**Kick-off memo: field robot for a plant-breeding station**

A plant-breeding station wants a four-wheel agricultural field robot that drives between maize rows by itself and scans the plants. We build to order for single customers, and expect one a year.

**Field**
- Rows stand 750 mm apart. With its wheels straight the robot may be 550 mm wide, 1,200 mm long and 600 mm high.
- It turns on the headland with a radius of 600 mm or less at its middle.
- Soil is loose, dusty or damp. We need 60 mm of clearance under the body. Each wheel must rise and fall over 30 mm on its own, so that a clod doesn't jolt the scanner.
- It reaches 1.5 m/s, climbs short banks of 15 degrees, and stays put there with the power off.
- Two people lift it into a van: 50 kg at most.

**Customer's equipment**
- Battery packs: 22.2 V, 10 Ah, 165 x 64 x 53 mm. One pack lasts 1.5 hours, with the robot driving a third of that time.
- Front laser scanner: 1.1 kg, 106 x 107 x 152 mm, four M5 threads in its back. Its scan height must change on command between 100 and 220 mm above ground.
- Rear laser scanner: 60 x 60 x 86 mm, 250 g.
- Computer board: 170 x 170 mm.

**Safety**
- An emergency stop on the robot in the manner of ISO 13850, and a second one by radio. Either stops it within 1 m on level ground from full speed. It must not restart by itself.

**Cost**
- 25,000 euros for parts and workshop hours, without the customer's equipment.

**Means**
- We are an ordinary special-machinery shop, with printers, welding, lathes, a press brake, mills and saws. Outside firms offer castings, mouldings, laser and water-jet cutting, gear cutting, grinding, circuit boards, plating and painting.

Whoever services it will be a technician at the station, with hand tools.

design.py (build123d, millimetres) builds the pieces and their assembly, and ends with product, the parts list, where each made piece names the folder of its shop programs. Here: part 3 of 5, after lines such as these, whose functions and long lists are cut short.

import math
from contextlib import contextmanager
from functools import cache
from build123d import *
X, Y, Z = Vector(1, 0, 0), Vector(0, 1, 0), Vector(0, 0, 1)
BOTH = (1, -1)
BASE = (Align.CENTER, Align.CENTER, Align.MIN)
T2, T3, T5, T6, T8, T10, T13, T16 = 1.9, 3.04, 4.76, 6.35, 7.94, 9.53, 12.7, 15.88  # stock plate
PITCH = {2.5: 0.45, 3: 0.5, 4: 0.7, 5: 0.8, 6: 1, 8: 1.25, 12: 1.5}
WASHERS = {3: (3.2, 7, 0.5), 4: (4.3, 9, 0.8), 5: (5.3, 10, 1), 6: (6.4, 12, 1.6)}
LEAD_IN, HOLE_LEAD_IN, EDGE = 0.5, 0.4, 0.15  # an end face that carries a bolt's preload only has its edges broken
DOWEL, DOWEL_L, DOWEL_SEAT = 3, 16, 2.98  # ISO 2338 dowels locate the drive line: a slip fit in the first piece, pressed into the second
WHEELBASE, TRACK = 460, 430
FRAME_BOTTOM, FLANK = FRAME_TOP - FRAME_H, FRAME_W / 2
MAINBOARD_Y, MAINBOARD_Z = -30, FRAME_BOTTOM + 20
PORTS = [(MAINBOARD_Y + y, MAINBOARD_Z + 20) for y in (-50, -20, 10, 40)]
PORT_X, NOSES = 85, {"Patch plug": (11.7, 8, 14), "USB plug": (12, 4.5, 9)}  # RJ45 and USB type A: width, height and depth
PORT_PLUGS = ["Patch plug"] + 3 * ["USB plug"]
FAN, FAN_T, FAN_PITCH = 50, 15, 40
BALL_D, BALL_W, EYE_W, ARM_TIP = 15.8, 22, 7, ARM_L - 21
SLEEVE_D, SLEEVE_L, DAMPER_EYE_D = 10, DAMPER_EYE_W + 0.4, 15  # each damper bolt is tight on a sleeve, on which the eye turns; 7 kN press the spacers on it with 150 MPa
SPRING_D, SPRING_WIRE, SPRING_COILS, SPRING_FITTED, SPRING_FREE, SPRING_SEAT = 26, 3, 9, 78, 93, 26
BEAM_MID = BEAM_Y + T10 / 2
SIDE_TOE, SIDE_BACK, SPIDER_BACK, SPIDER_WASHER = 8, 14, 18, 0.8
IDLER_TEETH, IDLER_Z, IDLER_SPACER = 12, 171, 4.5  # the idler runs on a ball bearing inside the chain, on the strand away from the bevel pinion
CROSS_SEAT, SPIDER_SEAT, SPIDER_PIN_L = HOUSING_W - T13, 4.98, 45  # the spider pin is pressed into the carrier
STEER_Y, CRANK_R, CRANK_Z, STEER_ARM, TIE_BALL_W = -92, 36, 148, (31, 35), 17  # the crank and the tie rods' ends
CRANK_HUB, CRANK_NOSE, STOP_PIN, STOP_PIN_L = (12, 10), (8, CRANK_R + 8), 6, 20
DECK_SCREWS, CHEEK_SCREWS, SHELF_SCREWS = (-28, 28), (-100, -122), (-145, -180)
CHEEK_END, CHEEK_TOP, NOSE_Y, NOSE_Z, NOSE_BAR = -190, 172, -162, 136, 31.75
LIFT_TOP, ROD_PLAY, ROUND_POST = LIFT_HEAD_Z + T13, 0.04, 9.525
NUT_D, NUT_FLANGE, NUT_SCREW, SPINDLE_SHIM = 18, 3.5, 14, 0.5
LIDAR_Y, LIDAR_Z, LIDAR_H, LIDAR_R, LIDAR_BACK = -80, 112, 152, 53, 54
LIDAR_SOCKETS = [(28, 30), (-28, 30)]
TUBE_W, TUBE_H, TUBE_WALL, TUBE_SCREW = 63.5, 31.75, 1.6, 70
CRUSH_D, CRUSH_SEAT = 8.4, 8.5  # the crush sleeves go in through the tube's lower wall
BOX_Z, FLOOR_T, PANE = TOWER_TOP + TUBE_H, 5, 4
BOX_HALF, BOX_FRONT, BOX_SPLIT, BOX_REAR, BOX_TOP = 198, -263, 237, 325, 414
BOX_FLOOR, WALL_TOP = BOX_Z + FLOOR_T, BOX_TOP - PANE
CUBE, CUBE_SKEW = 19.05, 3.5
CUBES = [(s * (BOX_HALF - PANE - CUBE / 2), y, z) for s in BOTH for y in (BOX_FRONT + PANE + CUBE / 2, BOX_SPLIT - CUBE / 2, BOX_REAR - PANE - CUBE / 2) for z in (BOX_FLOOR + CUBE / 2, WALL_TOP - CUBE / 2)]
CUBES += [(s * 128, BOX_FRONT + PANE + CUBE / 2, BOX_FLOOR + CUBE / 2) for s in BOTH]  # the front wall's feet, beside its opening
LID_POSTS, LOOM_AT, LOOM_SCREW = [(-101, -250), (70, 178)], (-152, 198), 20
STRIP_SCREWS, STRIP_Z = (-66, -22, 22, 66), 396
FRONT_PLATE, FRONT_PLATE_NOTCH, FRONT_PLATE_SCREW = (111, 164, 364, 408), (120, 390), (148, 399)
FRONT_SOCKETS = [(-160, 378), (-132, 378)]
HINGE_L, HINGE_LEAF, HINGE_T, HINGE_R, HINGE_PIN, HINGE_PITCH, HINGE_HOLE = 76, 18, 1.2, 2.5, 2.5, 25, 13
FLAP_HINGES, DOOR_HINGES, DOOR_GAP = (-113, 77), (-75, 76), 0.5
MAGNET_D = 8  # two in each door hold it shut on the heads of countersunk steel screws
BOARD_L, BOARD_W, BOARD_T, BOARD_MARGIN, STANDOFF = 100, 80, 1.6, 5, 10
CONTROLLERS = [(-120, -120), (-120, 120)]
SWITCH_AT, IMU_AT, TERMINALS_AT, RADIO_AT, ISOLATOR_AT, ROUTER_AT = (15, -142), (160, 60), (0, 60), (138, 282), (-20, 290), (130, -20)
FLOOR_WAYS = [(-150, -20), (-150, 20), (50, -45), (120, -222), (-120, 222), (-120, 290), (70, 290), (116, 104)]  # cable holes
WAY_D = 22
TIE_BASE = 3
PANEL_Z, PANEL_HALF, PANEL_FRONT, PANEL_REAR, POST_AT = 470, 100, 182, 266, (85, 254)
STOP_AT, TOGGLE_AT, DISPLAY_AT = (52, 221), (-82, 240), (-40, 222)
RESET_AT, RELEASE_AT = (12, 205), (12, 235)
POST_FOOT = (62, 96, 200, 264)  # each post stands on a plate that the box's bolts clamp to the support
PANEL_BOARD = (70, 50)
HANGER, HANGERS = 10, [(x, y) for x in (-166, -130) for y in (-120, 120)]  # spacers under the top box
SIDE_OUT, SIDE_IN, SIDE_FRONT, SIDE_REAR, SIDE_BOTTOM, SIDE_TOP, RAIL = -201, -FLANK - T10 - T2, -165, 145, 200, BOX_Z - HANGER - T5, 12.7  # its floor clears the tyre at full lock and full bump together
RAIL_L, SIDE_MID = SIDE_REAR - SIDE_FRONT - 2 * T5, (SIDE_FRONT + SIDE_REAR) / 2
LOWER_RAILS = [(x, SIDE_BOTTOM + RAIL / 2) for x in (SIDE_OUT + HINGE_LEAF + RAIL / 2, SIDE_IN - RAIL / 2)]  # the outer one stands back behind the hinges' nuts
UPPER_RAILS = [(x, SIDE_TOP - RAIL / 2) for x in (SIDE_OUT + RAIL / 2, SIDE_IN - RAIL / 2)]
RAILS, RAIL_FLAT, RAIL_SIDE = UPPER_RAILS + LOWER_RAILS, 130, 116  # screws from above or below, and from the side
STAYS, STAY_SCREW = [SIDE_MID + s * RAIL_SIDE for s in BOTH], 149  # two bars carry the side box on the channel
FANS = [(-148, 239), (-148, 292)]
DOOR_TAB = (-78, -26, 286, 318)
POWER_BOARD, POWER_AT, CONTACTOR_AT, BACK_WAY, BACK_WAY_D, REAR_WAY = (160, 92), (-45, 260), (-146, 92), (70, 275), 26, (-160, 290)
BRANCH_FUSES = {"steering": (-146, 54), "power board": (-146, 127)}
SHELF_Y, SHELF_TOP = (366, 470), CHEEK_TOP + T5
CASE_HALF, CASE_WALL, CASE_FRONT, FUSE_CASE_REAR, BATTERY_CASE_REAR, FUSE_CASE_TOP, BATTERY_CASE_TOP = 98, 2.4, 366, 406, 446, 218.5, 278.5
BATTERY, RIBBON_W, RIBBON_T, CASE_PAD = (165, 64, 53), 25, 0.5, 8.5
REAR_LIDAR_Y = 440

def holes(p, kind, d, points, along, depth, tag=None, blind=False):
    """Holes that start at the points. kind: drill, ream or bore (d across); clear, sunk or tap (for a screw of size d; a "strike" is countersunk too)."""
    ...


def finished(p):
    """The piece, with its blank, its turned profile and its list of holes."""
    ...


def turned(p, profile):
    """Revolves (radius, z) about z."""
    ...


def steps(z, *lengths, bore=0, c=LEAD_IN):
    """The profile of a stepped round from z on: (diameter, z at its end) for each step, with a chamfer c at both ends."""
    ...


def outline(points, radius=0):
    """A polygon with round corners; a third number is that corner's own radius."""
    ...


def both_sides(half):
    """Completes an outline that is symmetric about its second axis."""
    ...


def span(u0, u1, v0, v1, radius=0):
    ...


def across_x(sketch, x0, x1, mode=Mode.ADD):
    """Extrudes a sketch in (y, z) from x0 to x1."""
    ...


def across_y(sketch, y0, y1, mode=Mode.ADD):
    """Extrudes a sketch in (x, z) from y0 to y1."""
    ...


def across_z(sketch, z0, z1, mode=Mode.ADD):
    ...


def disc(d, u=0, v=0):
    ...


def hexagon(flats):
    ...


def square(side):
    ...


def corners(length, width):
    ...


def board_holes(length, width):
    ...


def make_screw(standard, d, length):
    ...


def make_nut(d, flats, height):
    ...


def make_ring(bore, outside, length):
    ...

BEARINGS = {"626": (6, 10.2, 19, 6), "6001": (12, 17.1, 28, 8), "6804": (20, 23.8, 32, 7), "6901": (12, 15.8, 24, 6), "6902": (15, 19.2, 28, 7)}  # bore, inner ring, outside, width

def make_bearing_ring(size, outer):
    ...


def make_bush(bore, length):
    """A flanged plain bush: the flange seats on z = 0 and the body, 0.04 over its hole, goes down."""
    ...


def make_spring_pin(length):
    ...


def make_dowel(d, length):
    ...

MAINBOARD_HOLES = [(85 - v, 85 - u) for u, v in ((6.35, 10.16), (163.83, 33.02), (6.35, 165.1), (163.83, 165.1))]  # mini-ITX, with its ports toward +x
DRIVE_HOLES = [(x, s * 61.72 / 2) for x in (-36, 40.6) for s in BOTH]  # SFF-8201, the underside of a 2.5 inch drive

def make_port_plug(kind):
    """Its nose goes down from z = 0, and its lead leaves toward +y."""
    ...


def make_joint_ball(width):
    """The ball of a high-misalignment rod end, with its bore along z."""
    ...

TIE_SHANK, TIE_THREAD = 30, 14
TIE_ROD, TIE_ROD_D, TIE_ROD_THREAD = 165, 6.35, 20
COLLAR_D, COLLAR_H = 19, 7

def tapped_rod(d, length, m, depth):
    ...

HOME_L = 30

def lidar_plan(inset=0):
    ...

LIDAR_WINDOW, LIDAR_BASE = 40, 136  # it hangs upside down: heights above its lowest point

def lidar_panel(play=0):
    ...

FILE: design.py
def make_lidar_display():
    with BuildPart() as p:
        across_y(lidar_panel(0.1), 1.5 - LIDAR_R, 3.5 - LIDAR_R)
        across_y(span(-4, 4, 88, 100), 1.5 - LIDAR_R, 2.2 - LIDAR_R, Mode.SUBTRACT)
        for x, z in ((-10, 94), (10, 94), (-10, 79), (10, 79), (0, 79)):
            across_y(disc(4.5, x, z), 1.5 - LIDAR_R, 2.2 - LIDAR_R, Mode.SUBTRACT)
    return p.part


def make_lidar_window():
    with BuildPart() as p:
        turned(p, [(0, 0), (47, 0), (49, 2), (49, 8), (47, 9), (38, LIDAR_WINDOW), (0, LIDAR_WINDOW)])
    return p.part


def make_lidar_base():
    with BuildPart() as p:
        across_z(lidar_plan(), LIDAR_BASE, LIDAR_H - 2)
        chamfer(p.edges().group_by(Axis.Z)[-1], 1.5)
        across_z(lidar_plan(5), LIDAR_H - 3, LIDAR_H - 2, Mode.SUBTRACT)  # the cover lies sunk in a rim
        for x, y in LIDAR_SOCKETS:
            across_z(disc(15, x, y), LIDAR_H - 3, LIDAR_H + 10)
        holes(p, "drill", 12, [(x, y, LIDAR_H + 10) for x, y in LIDAR_SOCKETS], -Z, 9)
    return finished(p)


def make_round_plug(length):
    """An M12 cable plug: its thread goes down from z = 0."""
    with BuildPart() as p:
        turned(p, [(0, -8), (6, -8), (6, 0), (7.5, 0), (7.5, length - 6), (5, length), (0, length)])
    return p.part


def make_angled_plug():
    with BuildPart() as p:
        turned(p, [(0, -8), (6, -8), (6, 0), (7.5, 0), (7.5, 17), (6, 19), (0, 19)])
        across_x(disc(12, 0, 11), 0, 36)
    return p.part


def make_round_socket():
    """An M12 panel socket with its collar on z = 0."""
    with BuildPart() as p:
        across_z(disc(16), -12, 0)
        across_z(hexagon(18), 0, 4)
        across_z(disc(15), 4, 12)
        across_z(disc(12), 3, 12, Mode.SUBTRACT)
    return p.part


# Top box, about the robot's middle

def make_box_support():
    with BuildPart() as p:
        across_x(span(-TUBE_W / 2, TUBE_W / 2, 0, TUBE_H) - span(TUBE_WALL - TUBE_W / 2, TUBE_W / 2 - TUBE_WALL, TUBE_WALL, TUBE_H - TUBE_WALL), -FLANK, FLANK)
        holes(p, "clear", 5, [(x, y, TUBE_H) for x, y in corners(2 * TUBE_SCREW, 2 * BEAM_MID)], -Z, TUBE_WALL)
        holes(p, "ream", CRUSH_SEAT, [(x, y, 0) for x, y in corners(2 * TUBE_SCREW, 2 * BEAM_MID)], Z, TUBE_WALL, "sleeves")
    return finished(p)


def make_crush_sleeve():
    """Its foot is pressed into the tube's lower wall until its top meets the upper one, and stands on the cross beam. Its smaller face, 27 mm2, bears 7.4 kN."""
    profile = steps(0, (CRUSH_SEAT + 0.05, 3), (CRUSH_D, TUBE_H - TUBE_WALL), bore=5.3, c=EDGE)
    profile[3] = (CRUSH_D / 2, 4)  # a cone leads into the press fit
    with BuildPart() as p:
        turned(p, profile)
    return finished(p)


CUBE_HOLES = {"x": (0, CUBE_SKEW, -CUBE_SKEW), "y": (CUBE_SKEW, 0, CUBE_SKEW), "z": (-CUBE_SKEW, -CUBE_SKEW, 0)}  # the three threads pass each other


def make_corner_block():
    with BuildPart() as p:
        Box(CUBE, CUBE, CUBE)
        for way, at in zip((X, Y, Z), CUBE_HOLES.values()):
            holes(p, "tap", 4, [Vector(at) - way * CUBE / 2], way, CUBE, "strike" if way == X else None)
    return finished(p)


def block_screws(p, axis, face, along, thickness, where=lambda x, y, z: True):
    """Holes in a pane for the corner blocks that it touches; its outside lies at face on that axis."""
    k = "xyz".index(axis)
    spots = [[c + d for c, d in zip(cube, CUBE_HOLES[axis])] for cube in CUBES if abs(cube[k] - face) < thickness + CUBE and where(*cube)]
    for s in spots:
        holes(p, "clear", 4, [(*s[:k], face, *s[k + 1:])], along, thickness, "upper blocks" if axis == "y" and s[2] > BOX_FLOOR + CUBE else "blocks")


def hinge_spots(middles):
    return [y + k * HINGE_PITCH for y in middles for k in (-1, 0, 1)]


BOX_UNITS = [(SWITCH_AT, 120), (IMU_AT, 30), (TERMINALS_AT, 70), (RADIO_AT, 50), (ISOLATOR_AT, 36), (ROUTER_AT, 80)]  # each with the pitch of its two screws


def make_box_floor():
    with BuildPart() as p:
        across_z(span(-BOX_HALF, BOX_HALF, BOX_FRONT, BOX_REAR), BOX_Z, BOX_FLOOR)
        block_screws(p, "z", BOX_Z, Z, FLOOR_T)
        holes(p, "drill", WAY_D, [(x, y, BOX_Z) for x, y in FLOOR_WAYS], Z, FLOOR_T)
        for s, tag in zip(BOTH, ("rear support", "front support")):
            holes(p, "clear", 5, [(x, y + s * WHEELBASE / 2, BOX_FLOOR) for x, y in corners(2 * TUBE_SCREW, 2 * BEAM_MID)], -Z, FLOOR_T, tag)
        holes(p, "clear", 4, [(x, y, BOX_FLOOR) for x, y in HANGERS], -Z, FLOOR_T, "side box")
        holes(p, "clear", 4, [(x, y, BOX_Z) for x, y in LID_POSTS], Z, FLOOR_T, "posts")
        holes(p, "clear", 3, [(cx + x, cy + y, BOX_Z) for cx, cy in CONTROLLERS for x, y in board_holes(BOARD_L, BOARD_W)], Z, FLOOR_T, "boards")
        holes(p, "clear", 3, [(x + s * pitch / 2, y, BOX_Z) for (x, y), pitch in BOX_UNITS for s in BOTH], Z, FLOOR_T, "units")
        holes(p, "clear", 3, [(HINGE_HOLE - BOX_HALF, y, BOX_Z) for y in hinge_spots(FLAP_HINGES)], Z, FLOOR_T)
    return finished(p)


def make_front_plate():
    """It backs the front wall beside the opening, lies about y = 0 and serves on either side."""
    (_, outer, low, _), (x, z), (screw_x, screw_z) = FRONT_PLATE, FRONT_PLATE_NOTCH, FRONT_PLATE_SCREW
    with BuildPart() as p:
        across_y(span(*FRONT_PLATE, 2) - span(x, outer + 5, low - 5, z, 3), -T5 / 2, T5 / 2)
        holes(p, "tap", 4, [(screw_x, -T5 / 2, screw_z)], Y, T5)
    return finished(p)


def make_box_front():
    with BuildPart() as p:
        across_y(span(-BOX_HALF, BOX_HALF, BOX_FLOOR, WALL_TOP) - span(-88, 108, BOX_Z - 5, STRIP_Z - 9, 4), BOX_FRONT, BOX_FRONT + PANE)
        block_screws(p, "y", BOX_FRONT, Y, PANE)
        holes(p, "clear", 4, [(x, BOX_FRONT, STRIP_Z) for x in STRIP_SCREWS], Y, PANE, "strip")
        holes(p, "clear", 4, [(s * FRONT_PLATE_SCREW[0], BOX_FRONT, FRONT_PLATE_SCREW[1]) for s in BOTH], Y, PANE, "plates")
        holes(p, "drill", 16.3, [(x, BOX_FRONT, z) for x, z in FRONT_SOCKETS], Y, PANE)
    return finished(p)


def make_front_strip():
    with BuildPart() as p:
        across_y(span(-90, 110, STRIP_Z - 9, STRIP_Z + 9, 2), 0, T5)
        holes(p, "tap", 4, [(x, 0, STRIP_Z) for x in STRIP_SCREWS], Y, T5)
    return finished(p)


def make_box_left_wall():
    with BuildPart() as p:
        across_x(span(BOX_FRONT + PANE, BOX_REAR - PANE, BOX_FLOOR, WALL_TOP), BOX_HALF - PANE, BOX_HALF)
        block_screws(p, "x", BOX_HALF, -X, PANE)
    return finished(p)


FLAP_BLOCKS = [(x, y, z) for x, y, z in CUBES if x < 0 and y < BOX_SPLIT and z > BOX_FLOOR + CUBE]


def make_box_flap():
    top = WALL_TOP - 2 * DOOR_GAP
    with BuildPart() as p:
        across_x(span(BOX_FRONT + PANE + DOOR_GAP, BOX_SPLIT + PANE - DOOR_GAP, BOX_FLOOR + DOOR_GAP, top) - span(-34, -2, top - 18, top + 9, 8), -BOX_HALF, PANE - BOX_HALF)  # with a finger notch
        holes(p, "drill", MAGNET_D + 0.1, [Vector(-BOX_HALF, y, z) + Vector(CUBE_HOLES["x"]) for _, y, z in FLAP_BLOCKS], X, PANE, "magnets")
        holes(p, "clear", 3, [(-BOX_HALF, y, BOX_Z + HINGE_HOLE) for y in hinge_spots(FLAP_HINGES)], X, PANE)
    return finished(p)


def make_box_partition():
    with BuildPart() as p:
        across_y(span(PANE - BOX_HALF, BOX_HALF - PANE, BOX_FLOOR, WALL_TOP) - span(-160, -110, WALL_TOP - 22, BOX_TOP + 5, 4) - span(100, 130, BOX_Z - 5, BOX_FLOOR + 20, 4), BOX_SPLIT, BOX_SPLIT + PANE)
        for s in BOTH:  # it bridges the panel posts' feet
            across_y(span(*sorted((s * (POST_FOOT[0] - 0.5), s * (POST_FOOT[1] + 5))), BOX_Z, BOX_FLOOR + T6 + 0.5), BOX_SPLIT, BOX_SPLIT + PANE, Mode.SUBTRACT)
        block_screws(p, "y", BOX_SPLIT + PANE, -Y, PANE)
    return finished(p)


def make_box_rear():
    with BuildPart() as p:
        across_y(span(-BOX_HALF, BOX_HALF, BOX_FLOOR, WALL_TOP), BOX_REAR - PANE, BOX_REAR)
        block_screws(p, "y", BOX_REAR, -Y, PANE)
    return finished(p)


def make_box_end_frame():
    with BuildPart() as p:
        across_x(span(BOX_SPLIT + PANE, BOX_REAR - PANE, BOX_FLOOR, WALL_TOP) - span(BOX_SPLIT + 26, BOX_REAR - 24, BOX_FLOOR + 8, WALL_TOP - 8, 3), -BOX_HALF, PANE - BOX_HALF)
        block_screws(p, "x", -BOX_HALF, X, PANE, lambda x, y, z: y > BOX_SPLIT)
    return finished(p)


def make_box_rim():
    with BuildPart() as p:
        across_z(span(-BOX_HALF, BOX_HALF, BOX_SPLIT + PANE, BOX_REAR) - span(14 - BOX_HALF, BOX_HALF - 14, BOX_SPLIT - 9, BOX_REAR - 18, 3), WALL_TOP, BOX_TOP)
        block_screws(p, "z", BOX_TOP, -Z, PANE, lambda x, y, z: y > BOX_SPLIT)
    return finished(p)


def make_box_lid():
    with BuildPart() as p:
        across_z(span(-BOX_HALF, BOX_HALF, BOX_FRONT, BOX_SPLIT + PANE - 0.5, 2) - Pos(*LOOM_AT) * span(-13, 13, -8, 8), WALL_TOP, BOX_TOP)
        holes(p, "clear", 4, [(x, y, BOX_TOP) for x, y in LID_POSTS], -Z, PANE)
        holes(p, "clear", 3, [(LOOM_AT[0] + s * LOOM_SCREW, LOOM_AT[1], BOX_TOP) for s in BOTH], -Z, PANE)
    return finished(p)


def make_lid_post():
    return tapped_rod(ROUND_POST, WALL_TOP - BOX_FLOOR, 4, 12)


def hinge_leaf(p, knuckles):
    """Lies under z = 0 and reaches along +x from an edge that runs along y; the pin lies outside that edge."""
    pitch = HINGE_L / 5
    across_y(span(0.3, HINGE_LEAF, -HINGE_T, 0), -HINGE_L / 2, HINGE_L / 2)
    for k in knuckles:
        across_y(span(-HINGE_R, 0.3, -HINGE_T, 0) + disc(2 * HINGE_R, -HINGE_R, -HINGE_R), (k - 0.5) * pitch + 0.05, (k + 0.5) * pitch - 0.05)
    holes(p, "clear", 3, [(HINGE_HOLE, y, -HINGE_T) for y in hinge_spots([0])], Z, HINGE_T, "pane")


def make_fixed_leaf():
    with BuildPart() as p:
        hinge_leaf(p, (-2, 0, 2))
        across_y(disc(HINGE_PIN, -HINGE_R, -HINGE_R), -HINGE_L / 2, HINGE_L / 2)
    return finished(p)


def make_moving_leaf():
    with BuildPart() as p:
        hinge_leaf(p, (-1, 1))
        across_y(disc(HINGE_PIN + 0.06, -HINGE_R, -HINGE_R), -HINGE_L / 2, HINGE_L / 2, Mode.SUBTRACT)
    return finished(p)


def make_standoff(length):
    with BuildPart() as p:
        Cylinder(0.59 * 5.5, length, align=BASE)
        chamfer(p.edges().filter_by(GeomType.CIRCLE), 0.08 * 5.5)
        across_z(Rot(0, 0, 30) * hexagon(5.5), 0, length, Mode.INTERSECT)
        holes(p, "tap", 3, [(0, 0, 0)], Z, length)
    return finished(p)


def bare_board(length, width):
    with BuildPart() as p:
        across_z(span(-length / 2, length / 2, -width / 2, width / 2), 0, BOARD_T)
        holes(p, "drill", 3.2, [(x, y, BOARD_T) for x, y in board_holes(length, width)], -Z, BOARD_T, "posts")
    return finished(p)


def make_controller_board():
    return bare_board(BOARD_L, BOARD_W)


def make_power_board():
    return bare_board(*POWER_BOARD)


def make_panel_board():
    return bare_board(*PANEL_BOARD)


def unit(p, length, width, height, pitch, radius=3):
    """The case of a bought unit that two M3 screws hold from below."""
    across_z(span(-length / 2, length / 2, -width / 2, width / 2, radius), 0, height)
    holes(p, "tap", 3, [(s * pitch / 2, 0, 0) for s in BOTH], Z, min(height - 2.5, 7), blind=True)


def make_network_switch():
    with BuildPart() as p:
        unit(p, 160, 100, 28, BOX_UNITS[0][1])
        for x in range(-63, 64, 18):
            across_y(span(x - 6, x + 6, 8, 19), -50, -36, Mode.SUBTRACT)
    return finished(p)


def make_inertial_unit():
    with BuildPart() as p:
        unit(p, 47, 30, 23, BOX_UNITS[1][1])
    return finished(p)


def make_terminal_strip():
    with BuildPart() as p:
        unit(p, 96, 20, 30, BOX_UNITS[2][1], 1)
        for x in range(-40, 41, 8):
            across_z(span(x - 0.7, x + 0.7, -10, 10), 24, 30, Mode.SUBTRACT)
    return finished(p)


def make_radio_receiver():
    with BuildPart() as p:
        unit(p, 70, 46, 24, BOX_UNITS[3][1])
        across_z(disc(8, 24, 10), 24, 62)
    return finished(p)


def make_main_switch():
    with BuildPart() as p:
        unit(p, 50, 46, 36, BOX_UNITS[4][1], 5)
        across_z(disc(30), 36, 46)
        across_z(span(-20, 20, -4, 4, 3), 46, 60)
    return finished(p)


def make_wireless_router():
    with BuildPart() as p:
        unit(p, 110, 90, 30, BOX_UNITS[5][1], 10)
        for x in range(-36, 37, 12):
            across_z(span(x - 2, x + 2, -30, 30), 28.5, 30, Mode.SUBTRACT)
    return finished(p)


def make_loom_connector():
    """A panel socket with its plug in it; the collar lies on z = 0."""
    with BuildPart() as p:
        across_z(span(-12.8, 12.8, -7.8, 7.8), -14, 0)
        across_z(span(-LOOM_SCREW - 4, LOOM_SCREW + 4, -11, 11, 2), 0, 2)
        across_z(span(-16, 16, -11, 11, 2), 2, 12)
        across_z(span(-13, 13, -8, 8, 3), 12, 28)
        holes(p, "clear", 3, [(s * LOOM_SCREW, 0, 2) for s in BOTH], -Z, 2, "lid")
    return finished(p)


def make_tie_mount(d):
    """With its tie drawn tight round a cable that runs along y."""
    with BuildPart() as p:
        across_z(span(-9.5, 9.5, -9.5, 9.5, 1.5), 0, TIE_BASE)
        across_y(disc(d + 2, 0, TIE_BASE + d / 2), -1.8, 1.8)
        across_y(disc(d - 0.1, 0, TIE_BASE + d / 2), -1.8, 1.8, Mode.SUBTRACT)
    return p.part


def make_battery_plug():
    """Plug and socket together, along z."""
    with BuildPart() as p:
        across_z(outline([(-10.5, -5.2), (8, -5.2), (10.5, -2.5), (10.5, 2.5), (8, 5.2), (-10.5, 5.2)]), -20, 20)
    return p.part


def make_flyers():
    with BuildPart() as p:
        across_z(span(-52, 52, -27, 27), 0, 9)
    return p.part


# Stop panel

def make_panel_post():
    with BuildPart() as p:
        across_z(span(-CUBE / 2, CUBE / 2, -T10 / 2, T10 / 2), BOX_FLOOR + T6, PANEL_Z)
        for z, way in ((BOX_FLOOR + T6, Z), (PANEL_Z, -Z)):
            holes(p, "tap", 4, [(x, 0, z) for x in (-5, 5)], way, 12, blind=True)
    return finished(p)


def post_foot(side):
    x0, x1, y0, y1 = POST_FOOT
    with BuildPart() as p:
        across_z(span(*sorted((side * x0, side * x1)), y0, y1, 3), 0, T6)
        holes(p, "clear", 5, [(side * TUBE_SCREW, WHEELBASE / 2 + s * BEAM_MID, T6) for s in BOTH], -Z, T6, "support")
        holes(p, "sunk", 4, [(side * POST_AT[0] + x, POST_AT[1], 0) for x in (-5, 5)], Z, T6, "post")
    return finished(p)


def make_left_post_foot():
    return post_foot(1)


def make_right_post_foot():
    return post_foot(-1)


def make_stop_panel():
    x, y = DISPLAY_AT
    with BuildPart() as p:
        across_z(span(-PANEL_HALF, PANEL_HALF, PANEL_FRONT, PANEL_REAR, 3) - span(x - 15, x + 15, y - 13, y + 13, 1), 0, T3)
        holes(p, "drill", 22.3, [(*STOP_AT, T3)], -Z, T3)
        holes(p, "drill", 6.3, [(*at, T3) for at in (TOGGLE_AT, RESET_AT, RELEASE_AT)], -Z, T3)
        holes(p, "clear", 4, [(s * POST_AT[0] + u, POST_AT[1], T3) for s in BOTH for u in (-5, 5)], -Z, T3, "posts")
        holes(p, "clear", 3, [(x + u, y + v, T3) for u, v in board_holes(*PANEL_BOARD)], -Z, T3, "board")
    return finished(p)


def make_display():
    with BuildPart() as p:
        across_z(span(-14.8, 14.8, -12.8, 12.8, 1), 0, T3)
        across_z(span(-19, 19, -15, 15), -3, 0)
    return p.part


def make_stop_body():
    with BuildPart() as p:
        turned(p, [(0, -13), (11, -13), (11, 0), (17, 0), (17, 3), (13.5, 5), (13.5, 11), (9.1, 11), (9.1, 0), (0, 0)])
    return p.part


def make_stop_head():
    with BuildPart() as p:
        turned(p, [(0, 6), (9, 6), (9, 16), (12, 16), (15, 27), (15, 30), (13, 32.5), (0, 33)])
    return p.part


def make_stop_nut():
    return make_ring(22, 29, 6)


def make_stop_contacts():
    with BuildPart() as p:
        across_z(span(-14, 14, -14, 14, 2), -19, -13)
        for s in BOTH:
            across_z(span(s * 5 - 4.85, s * 5 + 4.85, -19, 19), -42, -19)
    return p.part


def make_toggle_switch(width=8):
    with BuildPart() as p:
        across_z(span(-6.5, 6.5, -width / 2, width / 2), -13, -T3)
        across_z(span(-5, 5, -0.4, 0.4), -17, -13)
        turned(p, [(0, -T3), (3, -T3), (3, 4), (1.2, 4), (1.6, 11), (1, 12), (0, 12.3)])
    return p.part


# Side box

def make_side_rail():
    with BuildPart() as p:
        across_y(square(RAIL), -RAIL_L / 2, RAIL_L / 2)
        holes(p, "tap", 4, [(0, s * RAIL_FLAT, RAIL / 2) for s in BOTH], -Z, RAIL)
        holes(p, "tap", 4, [(-RAIL / 2, s * RAIL_SIDE, 0) for s in BOTH], X, RAIL, "strike")
        for s in BOTH:
            holes(p, "tap", 4, [(0, s * RAIL_L / 2, 0)], -s * Y, 9, blind=True)
    return finished(p)


def make_side_front_frame():
    with BuildPart() as p:
        across_y(span(SIDE_OUT, SIDE_IN, SIDE_BOTTOM, SIDE_TOP, 1) - span(SIDE_OUT + 9, SIDE_OUT + 24, 262, SIDE_TOP - 16, 3), 0, T5)
        holes(p, "drill", FAN - 4, [(x, 0, z) for x, z in FANS], Y, T5)
        holes(p, "clear", 4, [(x, 0, z) for x, z in RAILS], Y, T5, "rails")
        holes(p, "tap", 3, [(x + u, 0, z + v) for x, z in FANS for u, v in corners(FAN_PITCH, FAN_PITCH)], Y, T5)
    return finished(p)


def make_side_rear_frame():
    with BuildPart() as p:
        across_y(span(SIDE_OUT, SIDE_IN, SIDE_BOTTOM, SIDE_TOP, 1), -T5, 0)  # it shuts out the rear tyre's spray
        holes(p, "drill", WAY_D, [(REAR_WAY[0], 0, REAR_WAY[1])], -Y, T5)
        holes(p, "clear", 4, [(x, 0, z) for x, z in RAILS], -Y, T5, "rails")
    return finished(p)


def make_side_floor():
    with BuildPart() as p:
        across_z(span(SIDE_OUT - PANE, SIDE_IN, SIDE_FRONT, SIDE_REAR), SIDE_BOTTOM - PANE, SIDE_BOTTOM)
        holes(p, "clear", 4, [(x, SIDE_MID + s * RAIL_FLAT, SIDE_BOTTOM - PANE) for x, _ in LOWER_RAILS for s in BOTH], Z, PANE, "rails")
        holes(p, "clear", 3, [(SIDE_OUT - PANE + HINGE_HOLE, y, SIDE_BOTTOM) for y in hinge_spots(DOOR_HINGES)], -Z, PANE)
        holes(p, "clear", 3, [(CONTACTOR_AT[0], CONTACTOR_AT[1] + s * 15, SIDE_BOTTOM - PANE) for s in BOTH], Z, PANE, "units")
        holes(p, "clear", 3, [(x + s * 15, y, SIDE_BOTTOM - PANE) for x, y in BRANCH_FUSES.values() for s in BOTH], Z, PANE, "units")
    return finished(p)

def make_side_door():
    with BuildPart() as p:
        across_x(span(SIDE_FRONT, SIDE_REAR, SIDE_BOTTOM + DOOR_GAP, SIDE_TOP + T5), SIDE_OUT - PANE, SIDE_OUT)
        holes(p, "drill", MAGNET_D + 0.1, [(SIDE_OUT - PANE, y, SIDE_TOP - RAIL / 2) for y in STAYS], X, PANE, "magnets")
        holes(p, "clear", 3, [(SIDE_OUT - PANE, y, SIDE_BOTTOM - PANE + HINGE_HOLE) for y in hinge_spots(DOOR_HINGES)], X, PANE)
    return finished(p)


def make_door_tab():
    """A hook for a fingertip, glued on the side door."""
    y0, y1, z0, z1 = DOOR_TAB
    with BuildPart() as p:
        across_y(outline([(0, z1), (-1.6, z1), (-1.6, z0 + 12), (-10, z0 + 8), (-10, z0), (-8, z0), (-8, z0 + 6), (0, z0 + 6)]), y0, y1)
    return finished(p)


def make_side_back():
    with BuildPart() as p:
        across_x(span(SIDE_FRONT + 18, SIDE_REAR - 8, SIDE_BOTTOM, SIDE_TOP, 2), SIDE_IN, SIDE_IN + T2)
        holes(p, "clear", 4, [(SIDE_IN + T2, y, SIDE_TOP - RAIL / 2) for y in STAYS], -X, T2, "rails")
        holes(p, "clear", 4, [(SIDE_IN + T2, y, SIDE_BOTTOM + RAIL / 2) for y in STAYS], -X, T2)
        holes(p, "clear", 3, [(SIDE_IN + T2, POWER_AT[0] + y, POWER_AT[1] + z) for y, z in board_holes(*POWER_BOARD)], -X, T2, "board")
        holes(p, "drill", BACK_WAY_D, [(SIDE_IN + T2, *BACK_WAY)], -X, T2)
        holes(p, "drill", 8, [(SIDE_IN + T2, y, z) for y in range(98, 127, 14) for z in range(236, 293, 14)], -X, T2)  # the fans' air leaves here
    return finished(p)


def make_side_stay():
    with BuildPart() as p:
        across_z(span(-T10, 0, -CUBE / 2, CUBE / 2), STAY_SCREW - 9, SIDE_BOTTOM + RAIL + 2)
        holes(p, "clear", 5, [(-T10, 0, STAY_SCREW)], X, T10, "frame")
        holes(p, "clear", 4, [(0, 0, SIDE_BOTTOM + RAIL / 2)], -X, T10, "rail")
    return finished(p)


def make_grommet(hole, panel):
    r = hole / 2
    with BuildPart() as p:
        turned(p, [(r - 3, -2), (r + 1.2, -2), (r + 1.2, 0), (r, 0), (r, panel), (r + 1.2, panel), (r + 1.2, panel + 2), (r - 3, panel + 2)])
    return p.part


def make_side_roof():
    top = SIDE_TOP + T5
    with BuildPart() as p:
        across_z(span(SIDE_OUT, SIDE_IN, SIDE_FRONT, SIDE_REAR, 2), SIDE_TOP, top)
        holes(p, "clear", 4, [(x, SIDE_MID + s * RAIL_FLAT, top) for x, _ in UPPER_RAILS for s in BOTH], -Z, T5, "rails")
        holes(p, "drill", WAY_D, [(x, y, top) for x, y in FLOOR_WAYS[:2]], -Z, T5)
        holes(p, "tap", 4, [(x, y, top) for x, y in HANGERS], -Z, T5)
    return finished(p)


def make_fan():
    with BuildPart() as p:
        across_z(span(-FAN / 2, FAN / 2, -FAN / 2, FAN / 2, 4) - disc(FAN - 2.8), 0, FAN_T)
        across_z(disc(25), 0, FAN_T - 1)
        across_z(span(-FAN / 2 + 1, FAN / 2 - 1, -1.5, 1.5), 0, 2)
        for k in range(7):
            blade = Plane(Rot(0, 0, 360 * k / 7) * Pos(12, 0, 8) * Rot(40, 0, 0))
            extrude(blade * span(-1, 10, -6, 6), 0.8)
        holes(p, "clear", 3, [(x, y, FAN_T) for x, y in corners(FAN_PITCH, FAN_PITCH)], -Z, FAN_T, "frame")
    return finished(p)


def make_contactor():
    """Its studs stand in the wells of an insulating cover."""
    with BuildPart() as p:
        unit(p, 44, 36, 44, 30)
        across_z(span(-20, 20, -10, 10, 3), 44, 60)
        for s in BOTH:
            across_z(disc(11, s * 10, 0), 54, 60, Mode.SUBTRACT)
    return finished(p)


def make_branch_fuse():
    with BuildPart() as p:
        unit(p, 42, 18, 18, 30)
        across_z(span(-9.5, 9.5, -2.6, 2.6, 1), 18, 26)
    return finished(p)


# Computer in the channel

def make_mainboard():
    with BuildPart() as p:
        across_z(square(170), 0, BOARD_T)
        across_z(span(-50, 30, -40, 40, 4), BOARD_T, 44)  # cooler
        across_z(disc(70, -10, 0) - disc(30, -10, 0), 30, 44, Mode.SUBTRACT)
        for y in (52, 62):
            across_z(span(-66, 66, y - 2, y + 2), BOARD_T, 32)  # memory
        for (y, z), kind in zip(PORTS, PORT_PLUGS):
            width, height, depth = [size + 0.1 for size in NOSES[kind]]
            across_z(span(58, PORT_X, y - MAINBOARD_Y - 9, y - MAINBOARD_Y + 9), BOARD_T, 32)  # ports
            across_x(Pos(y - MAINBOARD_Y, z - MAINBOARD_Z) * span(-width / 2, width / 2, -height / 2, height / 2), PORT_X - depth, PORT_X, Mode.SUBTRACT)
        holes(p, "drill", 3.96, [(x, y, BOARD_T) for x, y in MAINBOARD_HOLES], -Z, BOARD_T, "posts")
    return finished(p)


def make_computer_supply():
    with BuildPart() as p:
        unit(p, 160, 45, 26, 80)
    return finished(p)


def make_solid_state_drive():
    with BuildPart() as p:
        across_z(span(-50, 50, -34.9, 34.9, 2), 0, 9.5)
        holes(p, "tap", 3, [(x, y, 0) for x, y in DRIVE_HOLES], Z, 3.5, blind=True)
    return finished(p)


# Rear shelf, with the fuse case and the battery case

CASE_SCREWS = [(s * (CASE_HALF - 8), y) for s in BOTH for y in (CASE_FRONT + 19, FUSE_CASE_REAR - 7)]
LID_SCREWS = [(s * (CASE_HALF - 6), y) for s in BOTH for y in (CASE_FRONT + 6, BATTERY_CASE_REAR - 6)]
CASE_MID, FUSE_Y = (CASE_FRONT + BATTERY_CASE_REAR) / 2, (CASE_FRONT + FUSE_CASE_REAR) / 2


def make_rear_shelf():
    with BuildPart() as p:
        across_z(outline(both_sides([(FLANK + 2, SHELF_Y[0]), (FLANK + 2, 420), (36, 432), (36, SHELF_Y[1])]), 4), CHEEK_TOP, SHELF_TOP)
        holes(p, "sunk", 4, [(s * (FLANK - T8 / 2), WHEELBASE / 2 - y, SHELF_TOP) for s in BOTH for y in SHELF_SCREWS], -Z, T5, "cheeks")
        holes(p, "clear", 3, [(s * 22, REAR_LIDAR_Y, SHELF_TOP) for s in BOTH], -Z, T5, "lidar")
        holes(p, "tap", 4, [(x, y, SHELF_TOP) for x, y in CASE_SCREWS], -Z, T5)
    return finished(p)


def make_rear_lidar():
    """Hangs upside down from z = 0."""
    with BuildPart() as p:
        across_z(span(-30, 30, -30, 30, 8), -48, 0)
        turned(p, [(0, -48), (28, -48), (24, -80), (26, -82), (25, -86), (0, -86)])
        holes(p, "tap", 3, [(s * 22, 0, 0) for s in BOTH], -Z, 7, blind=True)
    return finished(p)


def open_case(rear, z0, z1):
    across_z(span(-CASE_HALF, CASE_HALF, CASE_FRONT, rear, 4), z0, z1)
    across_z(span(CASE_WALL - CASE_HALF, CASE_HALF - CASE_WALL, CASE_FRONT + CASE_WALL, rear - CASE_WALL, 2), z0 + CASE_WALL, z1, Mode.SUBTRACT)


def make_fuse_case():
    floor = SHELF_TOP + CASE_WALL
    with BuildPart() as p:
        open_case(FUSE_CASE_REAR, SHELF_TOP, FUSE_CASE_TOP)
        for s in BOTH:
            across_z(span(*sorted((s * (CASE_HALF - 14), s * (CASE_HALF - 1))), CASE_FRONT + 13, FUSE_CASE_REAR - 1), floor, FUSE_CASE_TOP)
        across_x(span(CASE_FRONT + CASE_WALL, CASE_FRONT + 13, FUSE_CASE_TOP - 24, FUSE_CASE_TOP), -CASE_HALF, 2 * CASE_WALL - CASE_HALF, Mode.SUBTRACT)  # the leads leave here
        across_y(span(-24, 24, floor + 4, FUSE_CASE_TOP), FUSE_CASE_REAR - CASE_WALL, FUSE_CASE_REAR, Mode.SUBTRACT)  # and the fuse here
        holes(p, "clear", 4, [(x, y, FUSE_CASE_TOP) for x, y in CASE_SCREWS], -Z, FUSE_CASE_TOP - SHELF_TOP)  # four screws clamp both cases to the shelf
        holes(p, "sunk", 3, [(s * 25, FUSE_Y, SHELF_TOP) for s in BOTH], Z, CASE_WALL, "fuse")
    return finished(p)


def make_fuse_holder():
    with BuildPart() as p:
        unit(p, 84, 26, 24, 50)
        across_y(span(-14.6, 14.6, 7.5, 16.5, 1), 13, 30)  # the fuse, which is pulled out to the rear
    return finished(p)


def make_battery_case():
    length, width, _ = BATTERY
    floor = FUSE_CASE_TOP + CASE_WALL
    nest = lambda gap: span(-length / 2 - gap, length / 2 + gap, CASE_MID - width / 2 - gap, CASE_MID + width / 2 + gap)
    with BuildPart() as p:
        open_case(BATTERY_CASE_REAR, FUSE_CASE_TOP, BATTERY_CASE_TOP)
        across_z(nest(2.3) - nest(0.3), floor, floor + 12)
        across_z(span(-RIBBON_W / 2 - 0.5, RIBBON_W / 2 + 0.5, CASE_MID - width / 2 - 3, CASE_MID + width / 2 + 3), floor - RIBBON_T, floor + 12, Mode.SUBTRACT)  # the ribbon's bed
        for s in BOTH:
            across_z(span(*sorted((s * (length / 2 + 1), s * (CASE_HALF - 1))), CASE_FRONT + 1, BATTERY_CASE_REAR - 1), floor, FUSE_CASE_TOP + CASE_PAD)
        for x, y in LID_SCREWS:
            across_z(span(x - 5, x + 5, y - 5, y + 5, 2), floor, BATTERY_CASE_TOP)
        across_x(span(CASE_MID - 10, CASE_MID + 10, BATTERY_CASE_TOP - 24, BATTERY_CASE_TOP), -CASE_HALF, CASE_WALL - CASE_HALF, Mode.SUBTRACT)  # the leads leave here
        holes(p, "drill", 5, [(x, y, BATTERY_CASE_TOP) for x, y in LID_SCREWS], -Z, 9, "inserts")
        holes(p, "clear", 4, [(x, y, FUSE_CASE_TOP + CASE_PAD) for x, y in CASE_SCREWS], -Z, CASE_PAD, "shelf")
    return finished(p)


def make_battery():
    length, width, height = BATTERY
    with BuildPart() as p:
        across_x(span(-width / 2, width / 2, 0, height, 3), -length / 2, length / 2)
    return p.part


def make_battery_ribbon():
    """It is glued into the case's floor at the front; its free end lies folded over the pack, and lifts it."""
    rear, top, t = BATTERY[1] / 2 + 1, BATTERY[2], RIBBON_T
    with BuildPart() as p:
        across_x(outline([(-rear - 1, -t), (rear + t, -t), (rear + t, top + t), (-10, top + t), (-10, top), (rear, top), (rear, 0), (-rear - 1, 0)]), -RIBBON_W / 2, RIBBON_W / 2)
    return p.part


def make_battery_pad():
    with BuildPart() as p:  # drawn at its free thickness; the lid squeezes it by 28 per cent
        across_z(span(-70, 70, -25, 25, 3), -6.4, 0)
    return p.part


def make_battery_lid():
    top = BATTERY_CASE_TOP + 5
    with BuildPart() as p:
        across_z(span(-CASE_HALF - 3, CASE_HALF + 3, CASE_FRONT - 3, BATTERY_CASE_REAR + 3, 7), BATTERY_CASE_TOP, top)
        chamfer(p.edges().group_by(Axis.Z)[-1], 2)
        holes(p, "clear", 4, [(x, y, top) for x, y in LID_SCREWS], -Z, 5, "case")
    return finished(p)


# The list of pieces

ALU, STRONG, SHEET, SHAFT_STEEL, GEAR_STEEL = "aluminium 6061-T6", "aluminium 7075-T6", "aluminium 5052-H32", "alloy steel 42CrMo4", "steel C45"
PIECES, MAKERS = {}, {}


def maker_of(name):
    return globals()["make_" + name.lower().replace(" ", "_")]


def made(material, finish, *names):
    for name in names:
        PIECES[name], MAKERS[name] = {"folder": name.lower().replace(" ", "_"), "material": material, "finish": finish}, maker_of(name)


def bought(name, what, maker=None, **facts):
    PIECES[name], MAKERS[name] = {"bought": what, **facts}, maker or maker_of(name)


def thread(male, d, pitch, start, end):
    return {"male": male, "d": d, "pitch": pitch, "from": list(start), "to": list(end)}


made(ALU, "aluminium", "Frame channel", "Inner bulkhead", "Outer bulkhead", "Damper tower", "Cross beam", "Cheek", "Nose bar", "Motor bracket", "Pedestal",
     "Differential housing", "Wheel spacer", "Wheel star", "Damper spacer", "Steering deck", "Steering head", "Head post", "Upper crank", "Lower crank", "Hub ring", "Hub sleeve", "Side stay", "Crush sleeve",
     "Lift foot", "Lift head", "Left upright", "Right upright", "Lift brace", "Worm block", "Spindle cap", "Motor angle", "Carriage", "Cage side", "Box support", "Corner block",
     "Front strip", "Front plate", "Lid post", "Panel post", "Side rail", "Side front frame", "Side rear frame", "Side roof", "Rear shelf", "Brake bracket", "Chain tensioner", "Left post foot", "Right post foot")
made(ALU, "black paint", "Rim barrel")
made(STRONG, "aluminium", "Lower arm", "Upper arm", "Left knuckle", "Right knuckle")
made(SHEET, "aluminium", "Belly cover", "Chain hatch", "Lidar guard", "Lidar band", "Side back")
made(SHEET, "#e8d520 paint", "Stop panel")
made(SHAFT_STEEL, "steel", "Main shaft", "Cross shaft", "Output shaft", "Stub axle", "Steering shaft")
made("stainless steel 303", "stainless steel", "Pivot pin", "Guide rod", "Worm shaft")
made(GEAR_STEEL, "steel", "Motor pinion", "Main gear", "Steering gear", "Steering pinion", "Small sprocket", "Chain idler", "Carrier cup", "Carrier lid")
made("stainless steel 304", "stainless steel", "Tie rod")
made("phosphor bronze", "bronze", "Clutch disc")
made("rubber EPDM", "black rubber", "Port gasket")
made("brass C360", "brass", "Lift gear", "Lift pinion")
made("spring steel", "chrome", "Damper spring")
made("PETG", "#6cc24a plastic", "Front gear cover", "Rear gear cover", "Front shaft hood", "Rear shaft hood", "Front axle hood", "Rear axle hood")
made("PETG", "#e8281e plastic", "Left side cover", "Right side cover", "Door tab")
made("PETG", "#a8acb4 plastic", "Port hood")
made("PETG", "#e4e4e8 plastic", "Fuse case", "Battery case")
made("PETG", "#3c4a58 plastic", "Battery lid")
made("acrylic", "clear", "Box floor", "Box front", "Box left wall", "Box flap", "Box partition", "Box rear", "Box lid", "Side floor", "Side door")
made("acrylic", "black plastic", "Box end frame", "Box rim")
PIECES["Lid post"]["threads"] = [thread(False, 4, PITCH[4], (0, 0, z), (0, 0, z + 12)) for z in (0, WALL_TOP - BOX_FLOOR - 12)]
PIECES["Tie rod"]["threads"] = [thread(True, 6, PITCH[6], (0, 0, z), (0, 0, z + TIE_ROD_THREAD)) for z in (-TIE_ROD, -TIE_ROD_THREAD)]
made("FR4", "green", "Controller board", "Power board", "Panel board")

DRIVE_MOTOR = "brushless motor 75 mm with CAN controller, 24 V, 220 W, 3700 rpm, 0.57 N m, 2.5 N m peak"
STEER_MOTOR = "brushless planetary gear motor, 42 mm class (45 across), with CAN controller, 24 V, 40 W, 100:1, 36 rpm, 7 N m"
LIFT_MOTOR = "coreless motor 22 mm with two-channel encoder, 12 V, 15 W, 4800 rpm, 0.029 N m"
BRAKE = "spring-applied brake 4 N m, 24 V 20 W, bore 14, 87 x 42.3, flange"
ENCODER = "absolute magnetic encoder 36 mm, hollow shaft 6, CAN, 10 to 30 V"
CARDAN = "double Cardan shaft 20 mm, square bores 10 with M3 set screw holes, splined middle, 106 to 114 between centres, 45 degrees, 25 N m"
DAMPER = "fifth-scale oil damper with bump rubber, 147 mm extended, 30 mm stroke"
LIDAR = "laser scanner 270 degrees, 20 m, Ethernet, 24 V 10 W"
STOP = "emergency stop button 22 mm, 30 mm low head, twist release, 2 NC"
WORM_SET = "open worm reducer set, module 1.5, 27:1, bores 6 and 8"
LEAD_SCREW = "lead screw 12 x 4 with machined ends and flange nut"
ARM_END, TIE_END = "high-misalignment rod end M8, male, bore 6, 25 degrees", "high-misalignment rod end M6, female, bore 6, 25 degrees"
ARM_BEARING = "high-misalignment spherical plain bearing 6 x 19 x 7, ball 22 wide, 25 degrees, 1.9 kN axial"
PLUG_THREAD = [thread(True, 12, 1, (0, 0, -8), (0, 0, 0))]  # each plug's coupling screw is drawn as one with its body
STEEL, BLACK = {"material": "steel", "finish": "steel"}, {"material": "PA6", "finish": "black plastic"}
bought("Drive motor", DRIVE_MOTOR, material="aluminium", finish="black paint", grams=1530)
bought("Drive motor shaft", DRIVE_MOTOR, **STEEL, grams=72)  # this and the steering motors' shafts are ordered with a cross hole
bought("Steering motor", STEER_MOTOR, material="steel", finish="aluminium", grams=800)
bought("Steering motor shaft", STEER_MOTOR, **STEEL, grams=18)
bought("Lift motor", LIFT_MOTOR, **STEEL, grams=105)
bought("Lift motor shaft", LIFT_MOTOR, **STEEL, grams=2)
bought("Home sensor", "inductive sensor M8 x 1, 30 long, flush, 3 mm on all metals, NPN, 10 to 30 V", material="stainless steel", finish="stainless steel", grams=9, threads=[thread(True, 8, 1, (0, 0, 0), (0, 0, HOME_L))])
bought("Sensor nut", "ISO4035 M8x1", lambda: make_nut(8, 13, 4))
bought("Brake body", BRAKE, material="steel", finish="zinc steel", grams=1083)
bought("Brake rotor", BRAKE, **STEEL, grams=80)
bought("Brake key", "parallel key DIN 6885 A 5 x 5 x 18", **STEEL, grams=3.3)
bought("Encoder body", ENCODER, material="aluminium", finish="aluminium", grams=110)
bought("Encoder rotor", ENCODER, **STEEL, grams=15)
bought("Bevel pinion", "bevel gear module 2, 16 teeth, for 2:1, hardened", **STEEL, grams=60)
bought("Crown wheel", "bevel gear module 2, 32 teeth, for 2:1, hardened", **STEEL, grams=150)
bought("Side gear", "differential bevel gear module 2, 16 teeth, square bore 8, case-hardened", **STEEL, grams=24)
bought("Spider gear", "differential bevel gear module 2, 10 teeth, bore 5, case-hardened", **STEEL, grams=12)
bought("Spider washer", "bronze thrust washer 5.1 x 15 x 0.8", lambda: make_ring(5.1, 15, SPIDER_WASHER), material="bronze", finish="bronze", grams=1.1)
bought("Clutch spring", "disc spring 25 x 12.2 x 0.9, 1.6 high, 860 N when pressed to 1.1", material="spring steel", finish="blackened steel", grams=2.6)
bought("Journal bush", "flanged plain bush 12 x 14 x 12, flange 20, bronze", lambda: make_bush(12, 12), material="bronze", finish="bronze", grams=5.6)
bought("Shaft seal", "rotary shaft seal 20 x 28 x 4, NBR", material="rubber NBR", finish="black rubber", grams=2)
bought("Idler spacer", "steel spacer 6.2 x 10 x 4.5", lambda: make_ring(6.2, 10, IDLER_SPACER), **STEEL, grams=1.7)
bought("Worm", WORM_SET, **STEEL, grams=22)
bought("Worm wheel", WORM_SET, material="brass", finish="brass", grams=125)
bought("Roller chain", "roller chain 05B-1 with connecting link, 40 links, breaks at 4.4 kN", **STEEL, grams=58)
bought("Cardan hub", CARDAN, material="steel", finish="blackened steel", grams=24)
bought("Cardan cross", CARDAN, **STEEL, grams=7)
bought("Cardan shaft", CARDAN, material="steel", finish="blackened steel", grams=66)
bought("Cardan sleeve", CARDAN, material="steel", finish="blackened steel", grams=69)
bought("Arm rod end", ARM_END, material="steel", finish="brass", grams=20, threads=[thread(True, 8, 1.25, (-36, 0, 0), (-14, 0, 0))])
bought("Arm ball", ARM_END, lambda: make_joint_ball(BALL_W), material="steel", finish="chrome", grams=14)
bought("Upper race", ARM_BEARING, material="steel", finish="brass", grams=5)
bought("Upper ball", ARM_BEARING, lambda: make_joint_ball(BALL_W), material="steel", finish="chrome", grams=14)
bought("Tie rod end", TIE_END, material="steel", finish="zinc steel", grams=18, threads=[thread(False, 6, 1, (-TIE_SHANK, 0, 0), (TIE_THREAD - TIE_SHANK, 0, 0))])
bought("Tie ball", TIE_END, lambda: make_joint_ball(TIE_BALL_W), material="steel", finish="chrome", grams=13)
bought("Damper body", DAMPER, material="aluminium", finish="dark grey paint", grams=48, threads=[thread(True, COLLAR_D, 1, (0, 0, -30), (0, 0, -10))])
bought("Damper rod", DAMPER, material="steel", finish="blackened steel", grams=36)
bought("Damper sleeve", "hardened steel sleeve 6.1 x 10 x 8.4", lambda: make_ring(6.1, SLEEVE_D, SLEEVE_L), **STEEL, grams=3.2)
bought("Bump rubber", DAMPER, material="rubber", finish="black rubber", grams=1.8)
bought("Spring collar", "spring collar M19 x 1", lambda: make_ring(COLLAR_D, SPRING_D + 1, COLLAR_H), material="aluminium", finish="#d8521e paint", grams=5, threads=[thread(False, COLLAR_D, 1, (0, 0, 0), (0, 0, COLLAR_H))])
bought("Tyre", "fifth-scale pin tyre 170 x 70 with foam insert", material="rubber", finish="black rubber", grams=270)
bought("Lead screw", LEAD_SCREW, **STEEL, grams=165)
bought("Lead nut", LEAD_SCREW, material="bronze", finish="bronze", grams=36)
bought("Lidar housing", LIDAR, material="aluminium", finish="#1e90e0 paint", grams=780)
bought("Lidar window", LIDAR, material="PC", finish="black plastic", grams=150)
bought("Lidar base", LIDAR, material="aluminium", finish="#30343c paint", grams=165, threads=[thread(False, 12, 1, (x, y, LIDAR_H + 1), (x, y, LIDAR_H + 10)) for x, y in LIDAR_SOCKETS])
bought("Lidar display", LIDAR, material="PC", finish="white plastic", grams=2)
bought("Network plug", "circular cable plug M12, D-coded", lambda: make_round_plug(36), material="PA6", finish="#f0e040 plastic", grams=14, threads=PLUG_THREAD)
bought("Angled plug", "angled cable plug M12, 5 pins, 4 A", material="zinc", finish="nickel", grams=26, threads=PLUG_THREAD)
bought("Front plug", "circular cable plug M12, 4 pins, 4 A", lambda: make_round_plug(44), **BLACK, grams=16, threads=PLUG_THREAD)
bought("Front socket", "circular panel socket M12, 4 pins, panel thread M16 x 1.5", make_round_socket, **BLACK, grams=8, threads=[thread(True, 16, 1.5, (0, 0, -12), (0, 0, -0.5)), thread(False, 12, 1, (0, 0, 3), (0, 0, 12))])
bought("Lift plug", "circular cable plug M12, 8 pins, 2 A", lambda: make_round_plug(44), **BLACK, grams=16, threads=PLUG_THREAD)
bought("Lift socket", "circular panel socket M12, 8 pins, panel thread M16 x 1.5", make_round_socket, **BLACK, grams=8, threads=PIECES["Front socket"]["threads"])
bought("Socket nut", "panel nut M16 x 1.5", lambda: make_nut(16, 19, 3), material="brass", finish="nickel", grams=3, threads=[thread(False, 16, 1.5, (0, 0, 0), (0, 0, 3))])
bought("Back grommet", "rubber cable grommet for a 26 mm hole in 2 mm sheet, bore 20", lambda: make_grommet(BACK_WAY_D, T2), material="rubber", finish="black rubber", grams=2)
bought("Floor grommet", "rubber cable grommet for a 22 mm hole in a 5 mm panel, bore 16", lambda: make_grommet(WAY_D, FLOOR_T), material="rubber", finish="black rubber", grams=2)
bought("Lead grommet", "slit rubber cable grommet 12 x 8 x 7.5 for a 4 mm cable", material="rubber", finish="black rubber", grams=0.7)
bought("Patch plug", "moulded RJ45 plug of a patch lead, angled upward, 22 deep", lambda: make_port_plug("Patch plug"), material="PVC", finish="black plastic", grams=8)
bought("USB plug", "moulded USB type A plug of a lead, angled upward, 22 deep", lambda: make_port_plug("USB plug"), material="PVC", finish="black plastic", grams=9)
bought("Battery pad", "self-adhesive foam rubber pad 140 x 50 x 6.4", material="foam", finish="black rubber", grams=6)
bought("Battery ribbon", "polyester ribbon 25 x 0.5", material="fabric", finish="black rubber", grams=1.5)
bought("Air filter", "open-cell filter foam 30 ppi, 172 x 24 x 14", material="foam", finish="black rubber", grams=2)
bought("Rear lidar", "laser scanner 270 degrees, 10 m, Ethernet, 24 V 4 W", material="aluminium", finish="#d8dce0 paint", grams=250)
bought("Battery", "lithium-polymer battery 6S 22.2 V 10 Ah with protection board and thermistor", material="PVC", finish="#6f9fd8 plastic", grams=1300)
bought("Fuse holder", "fuse holder with 40 A maxi blade fuse and a terminal for the minus lead", **BLACK, grams=55)
bought("Branch fuse", "fuse holder with 10 A blade fuse and a terminal for the minus lead", **BLACK, grams=20)
bought("Main switch", "two-pole battery main switch 48 V 100 A", material="PA6", finish="red plastic", grams=110)
bought("Contactor", "two-pole contactor 48 V 50 A with auxiliary contact and terminal cover, coil 24 V 3 W with diode", **BLACK, grams=120)
bought("Fan", "ball-bearing fan 50 x 15 with M3 fixing holes, 12 V 1.5 W", **BLACK, grams=28)
bought("Mainboard", "mini-ITX computer with cooler and memory, 12 V 45 W", material="FR4", finish="#20502c plastic", grams=650)
bought("Computer supply", "vehicle computer supply 9 to 32 V, 140 W", material="aluminium", finish="aluminium", grams=180)
bought("Solid state drive", "solid-state drive 2.5 inch, 5 V 2 W", material="aluminium", finish="black paint", grams=70)
bought("Network switch", "Ethernet switch, 8 ports, 12 V 4 W", material="steel", finish="#20242c paint", grams=380)
bought("Wireless router", "wireless router, 12 V 5 W", material="ABS", finish="#282c38 plastic", grams=150)
bought("Loom connector", "rectangular connector, 12 poles, flanged panel socket with plug", material="PA6", finish="#c8c4b8 plastic", grams=14)
bought("Battery plug", "battery plug and socket XT90, 90 A", material="PA6", finish="#f0b030 plastic", grams=15)
bought("Inertial unit", "inertial unit, nine axes, 5 V 0.5 W", material="aluminium", finish="#e07820 paint", grams=52)
bought("Terminal strip", "distribution terminal block, 12 four-tier ways with jumpers, 2.5 mm2, 24 A", material="PA6", finish="white plastic", grams=90)  # each way is drawn as one pole
bought("Radio receiver", "radio stop receiver with relay, 12 V 1 W", material="ABS", finish="white plastic", grams=70)
bought("Display", "display module 1.3 inch, I2C, 3.3 V", material="glass", finish="#3858b8 plastic", grams=8)
bought("Stop body", STOP, material="PA6", finish="#f0e060 plastic", grams=12, threads=[thread(True, 22, 1.5, (0, 0, -13), (0, 0, -0.5))])
bought("Stop head", STOP, material="PA6", finish="red plastic", grams=12)
bought("Stop nut", STOP, material="PA6", finish="grey plastic", grams=2, threads=[thread(False, 22, 1.5, (0, 0, 0), (0, 0, 6))])
bought("Stop contacts", STOP, material="PA6", finish="white plastic", grams=28)
bought("Toggle switch", "miniature toggle switch, short lever, bush M6 x 0.75, 3 A", material="brass", finish="nickel", grams=4, threads=[thread(True, 6, 0.75, (0, 0, -T3), (0, 0, 4))])
bought("Reset switch", "miniature toggle switch with spring return, short lever, bush M6 x 0.75, 3 A", make_toggle_switch, material="brass", finish="nickel", grams=4, threads=PIECES["Toggle switch"]["threads"])
bought("Release switch", "miniature two-pole toggle switch with spring return, short lever, bush M6 x 0.75, 3 A", lambda: make_toggle_switch(11.5), material="brass", finish="nickel", grams=6, threads=PIECES["Toggle switch"]["threads"])
bought("Toggle nut", "ISO4035 M6x0.75", lambda: make_nut(6, 10, 3))
for leaf, grams in (("Fixed leaf", 19), ("Moving leaf", 14)):
    bought(leaf, "butt hinge 76 x 41 x 1.2, steel", material="steel", finish="zinc steel", grams=grams)
bought("Flyers", "stack of leaflets 104 x 54", material="card", finish="#e8ecd8 paint", grams=40, prop=True)
bought("Arm bush", "flanged plain bush 6 x 8 x 10, flange 12, plastic", lambda: make_bush(6, 10), **BLACK, grams=0.4)
bought("Spindle bush", "flanged plain bush 8 x 10 x 10, flange 15, plastic", lambda: make_bush(8, 10), **BLACK, grams=0.6)
bought("Carriage bush", "flanged plain bush 12 x 14 x 15, flange 20, plastic", lambda: make_bush(12, 15), **BLACK, grams=1.1)
bought("Spindle shim", "shim ring DIN 988 8 x 14 x 0.5", lambda: make_ring(8.1, 14, SPINDLE_SHIM), **STEEL, grams=0.4)
bought("Hanger spacer", "aluminium spacer 4.3 x 8 x 10", lambda: make_ring(4.3, 8, HANGER), material="aluminium", finish="aluminium", grams=1)
bought("Wheel washer", "large washer ISO 7093 M5", lambda: make_ring(5.3, 15, 1.2), material="steel", finish="zinc steel", grams=1.4)
bought("Gear washer", "large washer ISO 7093 M4", lambda: make_ring(4.3, 12, 1), material="steel", finish="zinc steel", grams=0.8)
for size in WASHERS:
    bought(f"Washer M{size}", f"ISO7089 M{size}", lambda n=size: make_ring(*WASHERS[n]))
bought("Arm nut", "ISO4035 M8", lambda: make_nut(8, 13, 4))
bought("Tie nut", "ISO4035 M6", lambda: make_nut(6, 10, 3))
bought("Lock nut", "ISO10511 M3")
bought("Cable gland", "GLAND M12")
bought("Magnet", "MAGNET 8x4")
bought("Wing nut", "DIN315 M4")
bought("Lid stud", "ROD M4x25", lambda: make_screw("ROD", 4, 25))
bought("Insert", "INSERT M4x6", lambda: make_screw("ROD", 5, 6) - make_screw("ROD", 4, 7))
for name, d, length in (("Spider pin", 5, SPIDER_PIN_L), ("Dowel", DOWEL, DOWEL_L), ("Stop pin", STOP_PIN, STOP_PIN_L)):
    bought(name, f"ISO2338 {d}x{length}", lambda d=d, length=length: make_dowel(d, length))
for size in (4, 6):
    bought(f"Tie mount {size}", f"self-adhesive cable tie mount 19 x 19, with a tie round a {size} mm cable", lambda n=size: make_tie_mount(n), **BLACK, grams=1)
for length in (20, 24):
    bought(f"Spring pin {length}", f"slotted spring pin ISO 8752 3 x {length}, heavy duty, 6.32 kN", lambda n=length: make_spring_pin(n), material="spring steel", finish="blackened steel", grams=length / 30)
for length in (10, 20):
    bought(f"Standoff {length}", f"hexagon standoff M3 x {length}, female-female, 5.5 across flats, brass", lambda n=length: make_standoff(n), material="brass", finish="brass", grams=0.176 * length)
for size in BEARINGS:
    bought(f"Inner ring {size}", f"BEARING {size}", lambda n=size: make_bearing_ring(n, False))
    bought(f"Outer ring {size}", f"BEARING {size}", lambda n=size: make_bearing_ring(n, True))

SCREW_KINDS = {"Cap screw": "ISO4762", "Button screw": "ISO7380", "Countersunk screw": "ISO10642", "Set screw": "ISO4026"}
CAP, BUTTON, SUNK, SET = SCREW_KINDS


@cache
def shape(name):
    part = MAKERS[name]()
    if "bought" in PIECES[name]:
        tapped = [thread(False, h["d"], PITCH[h["d"]], h["at"], h["at"] + h["along"] * h["depth"]) for h in getattr(part, "holes", []) if h["kind"] == "tap"]
        if tapped:
            PIECES[name]["threads"] = tapped
    return part


# Putting it together, in the order of assembly

PLACES, BODIES, JOINS, JOINTS, LOOPS, COUPLES, SPRINGS, STOPS, BENDS, DRIVES = {}, {"frame": []}, [], [], [], [], [], [], [], []
ORDER, HERE, WHEELS, WHERE, BODY_OF = [[]], [Location()], [], {}, {}
AXLES = {"front": Pos(0, -WHEELBASE / 2, 0), "rear": Pos(0, WHEELBASE / 2, 0) * Rot(0, 0, 180)}
POWER_PLACE = Plane((SIDE_IN - STANDOFF, *POWER_AT), x_dir=-Y, z_dir=-X).location
PANEL_PLACE = Pos(*DISPLAY_AT, PANEL_Z - 2 * STANDOFF - BOARD_T)


@contextmanager
def within(place):
    """Places and directions count from there on."""
    HERE.append(HERE[-1] * place)
    yield
    HERE.pop()


def point(p, place=None):
    return [round(v, 4) for v in ((place or HERE[-1]) * Pos(p)).position]


def direction(v, place=None):
    return [round((a - b) / 1000, 6) for a, b in zip(point(Vector(v) * 1000, place), point((0, 0, 0), place))]


def on(at, z=Z, x=None):
    """The place whose origin, z axis and x axis are given."""
    return Plane(at, x_dir=x, z_dir=z).location


def lay(piece, place=Location(), body="frame"):
    """One more copy of a piece; gives its name."""
    PLACES.setdefault(piece, []).append(HERE[-1] * place)
    name = f"{piece}-{len(PLACES[piece])}"
    BODIES.setdefault(body, []).append(name)
    WHERE[name], BODY_OF[name] = PLACES[piece][-1], body
    return name


def step(names, way=None, travel=30, **more):
    """way: where they come from, or a list of moves from their place outward."""
    if isinstance(way, list):
        more["path"] = [direction(move) for move in way]
    elif way is not None:
        more.update({"from": direction(way), "travel": travel})
    ORDER[-1].append({"put": list(names), **more})


def put(piece, place=Location(), way=None, travel=30, body="frame"):
    step([name := lay(piece, place, body)], way, travel)
    return name
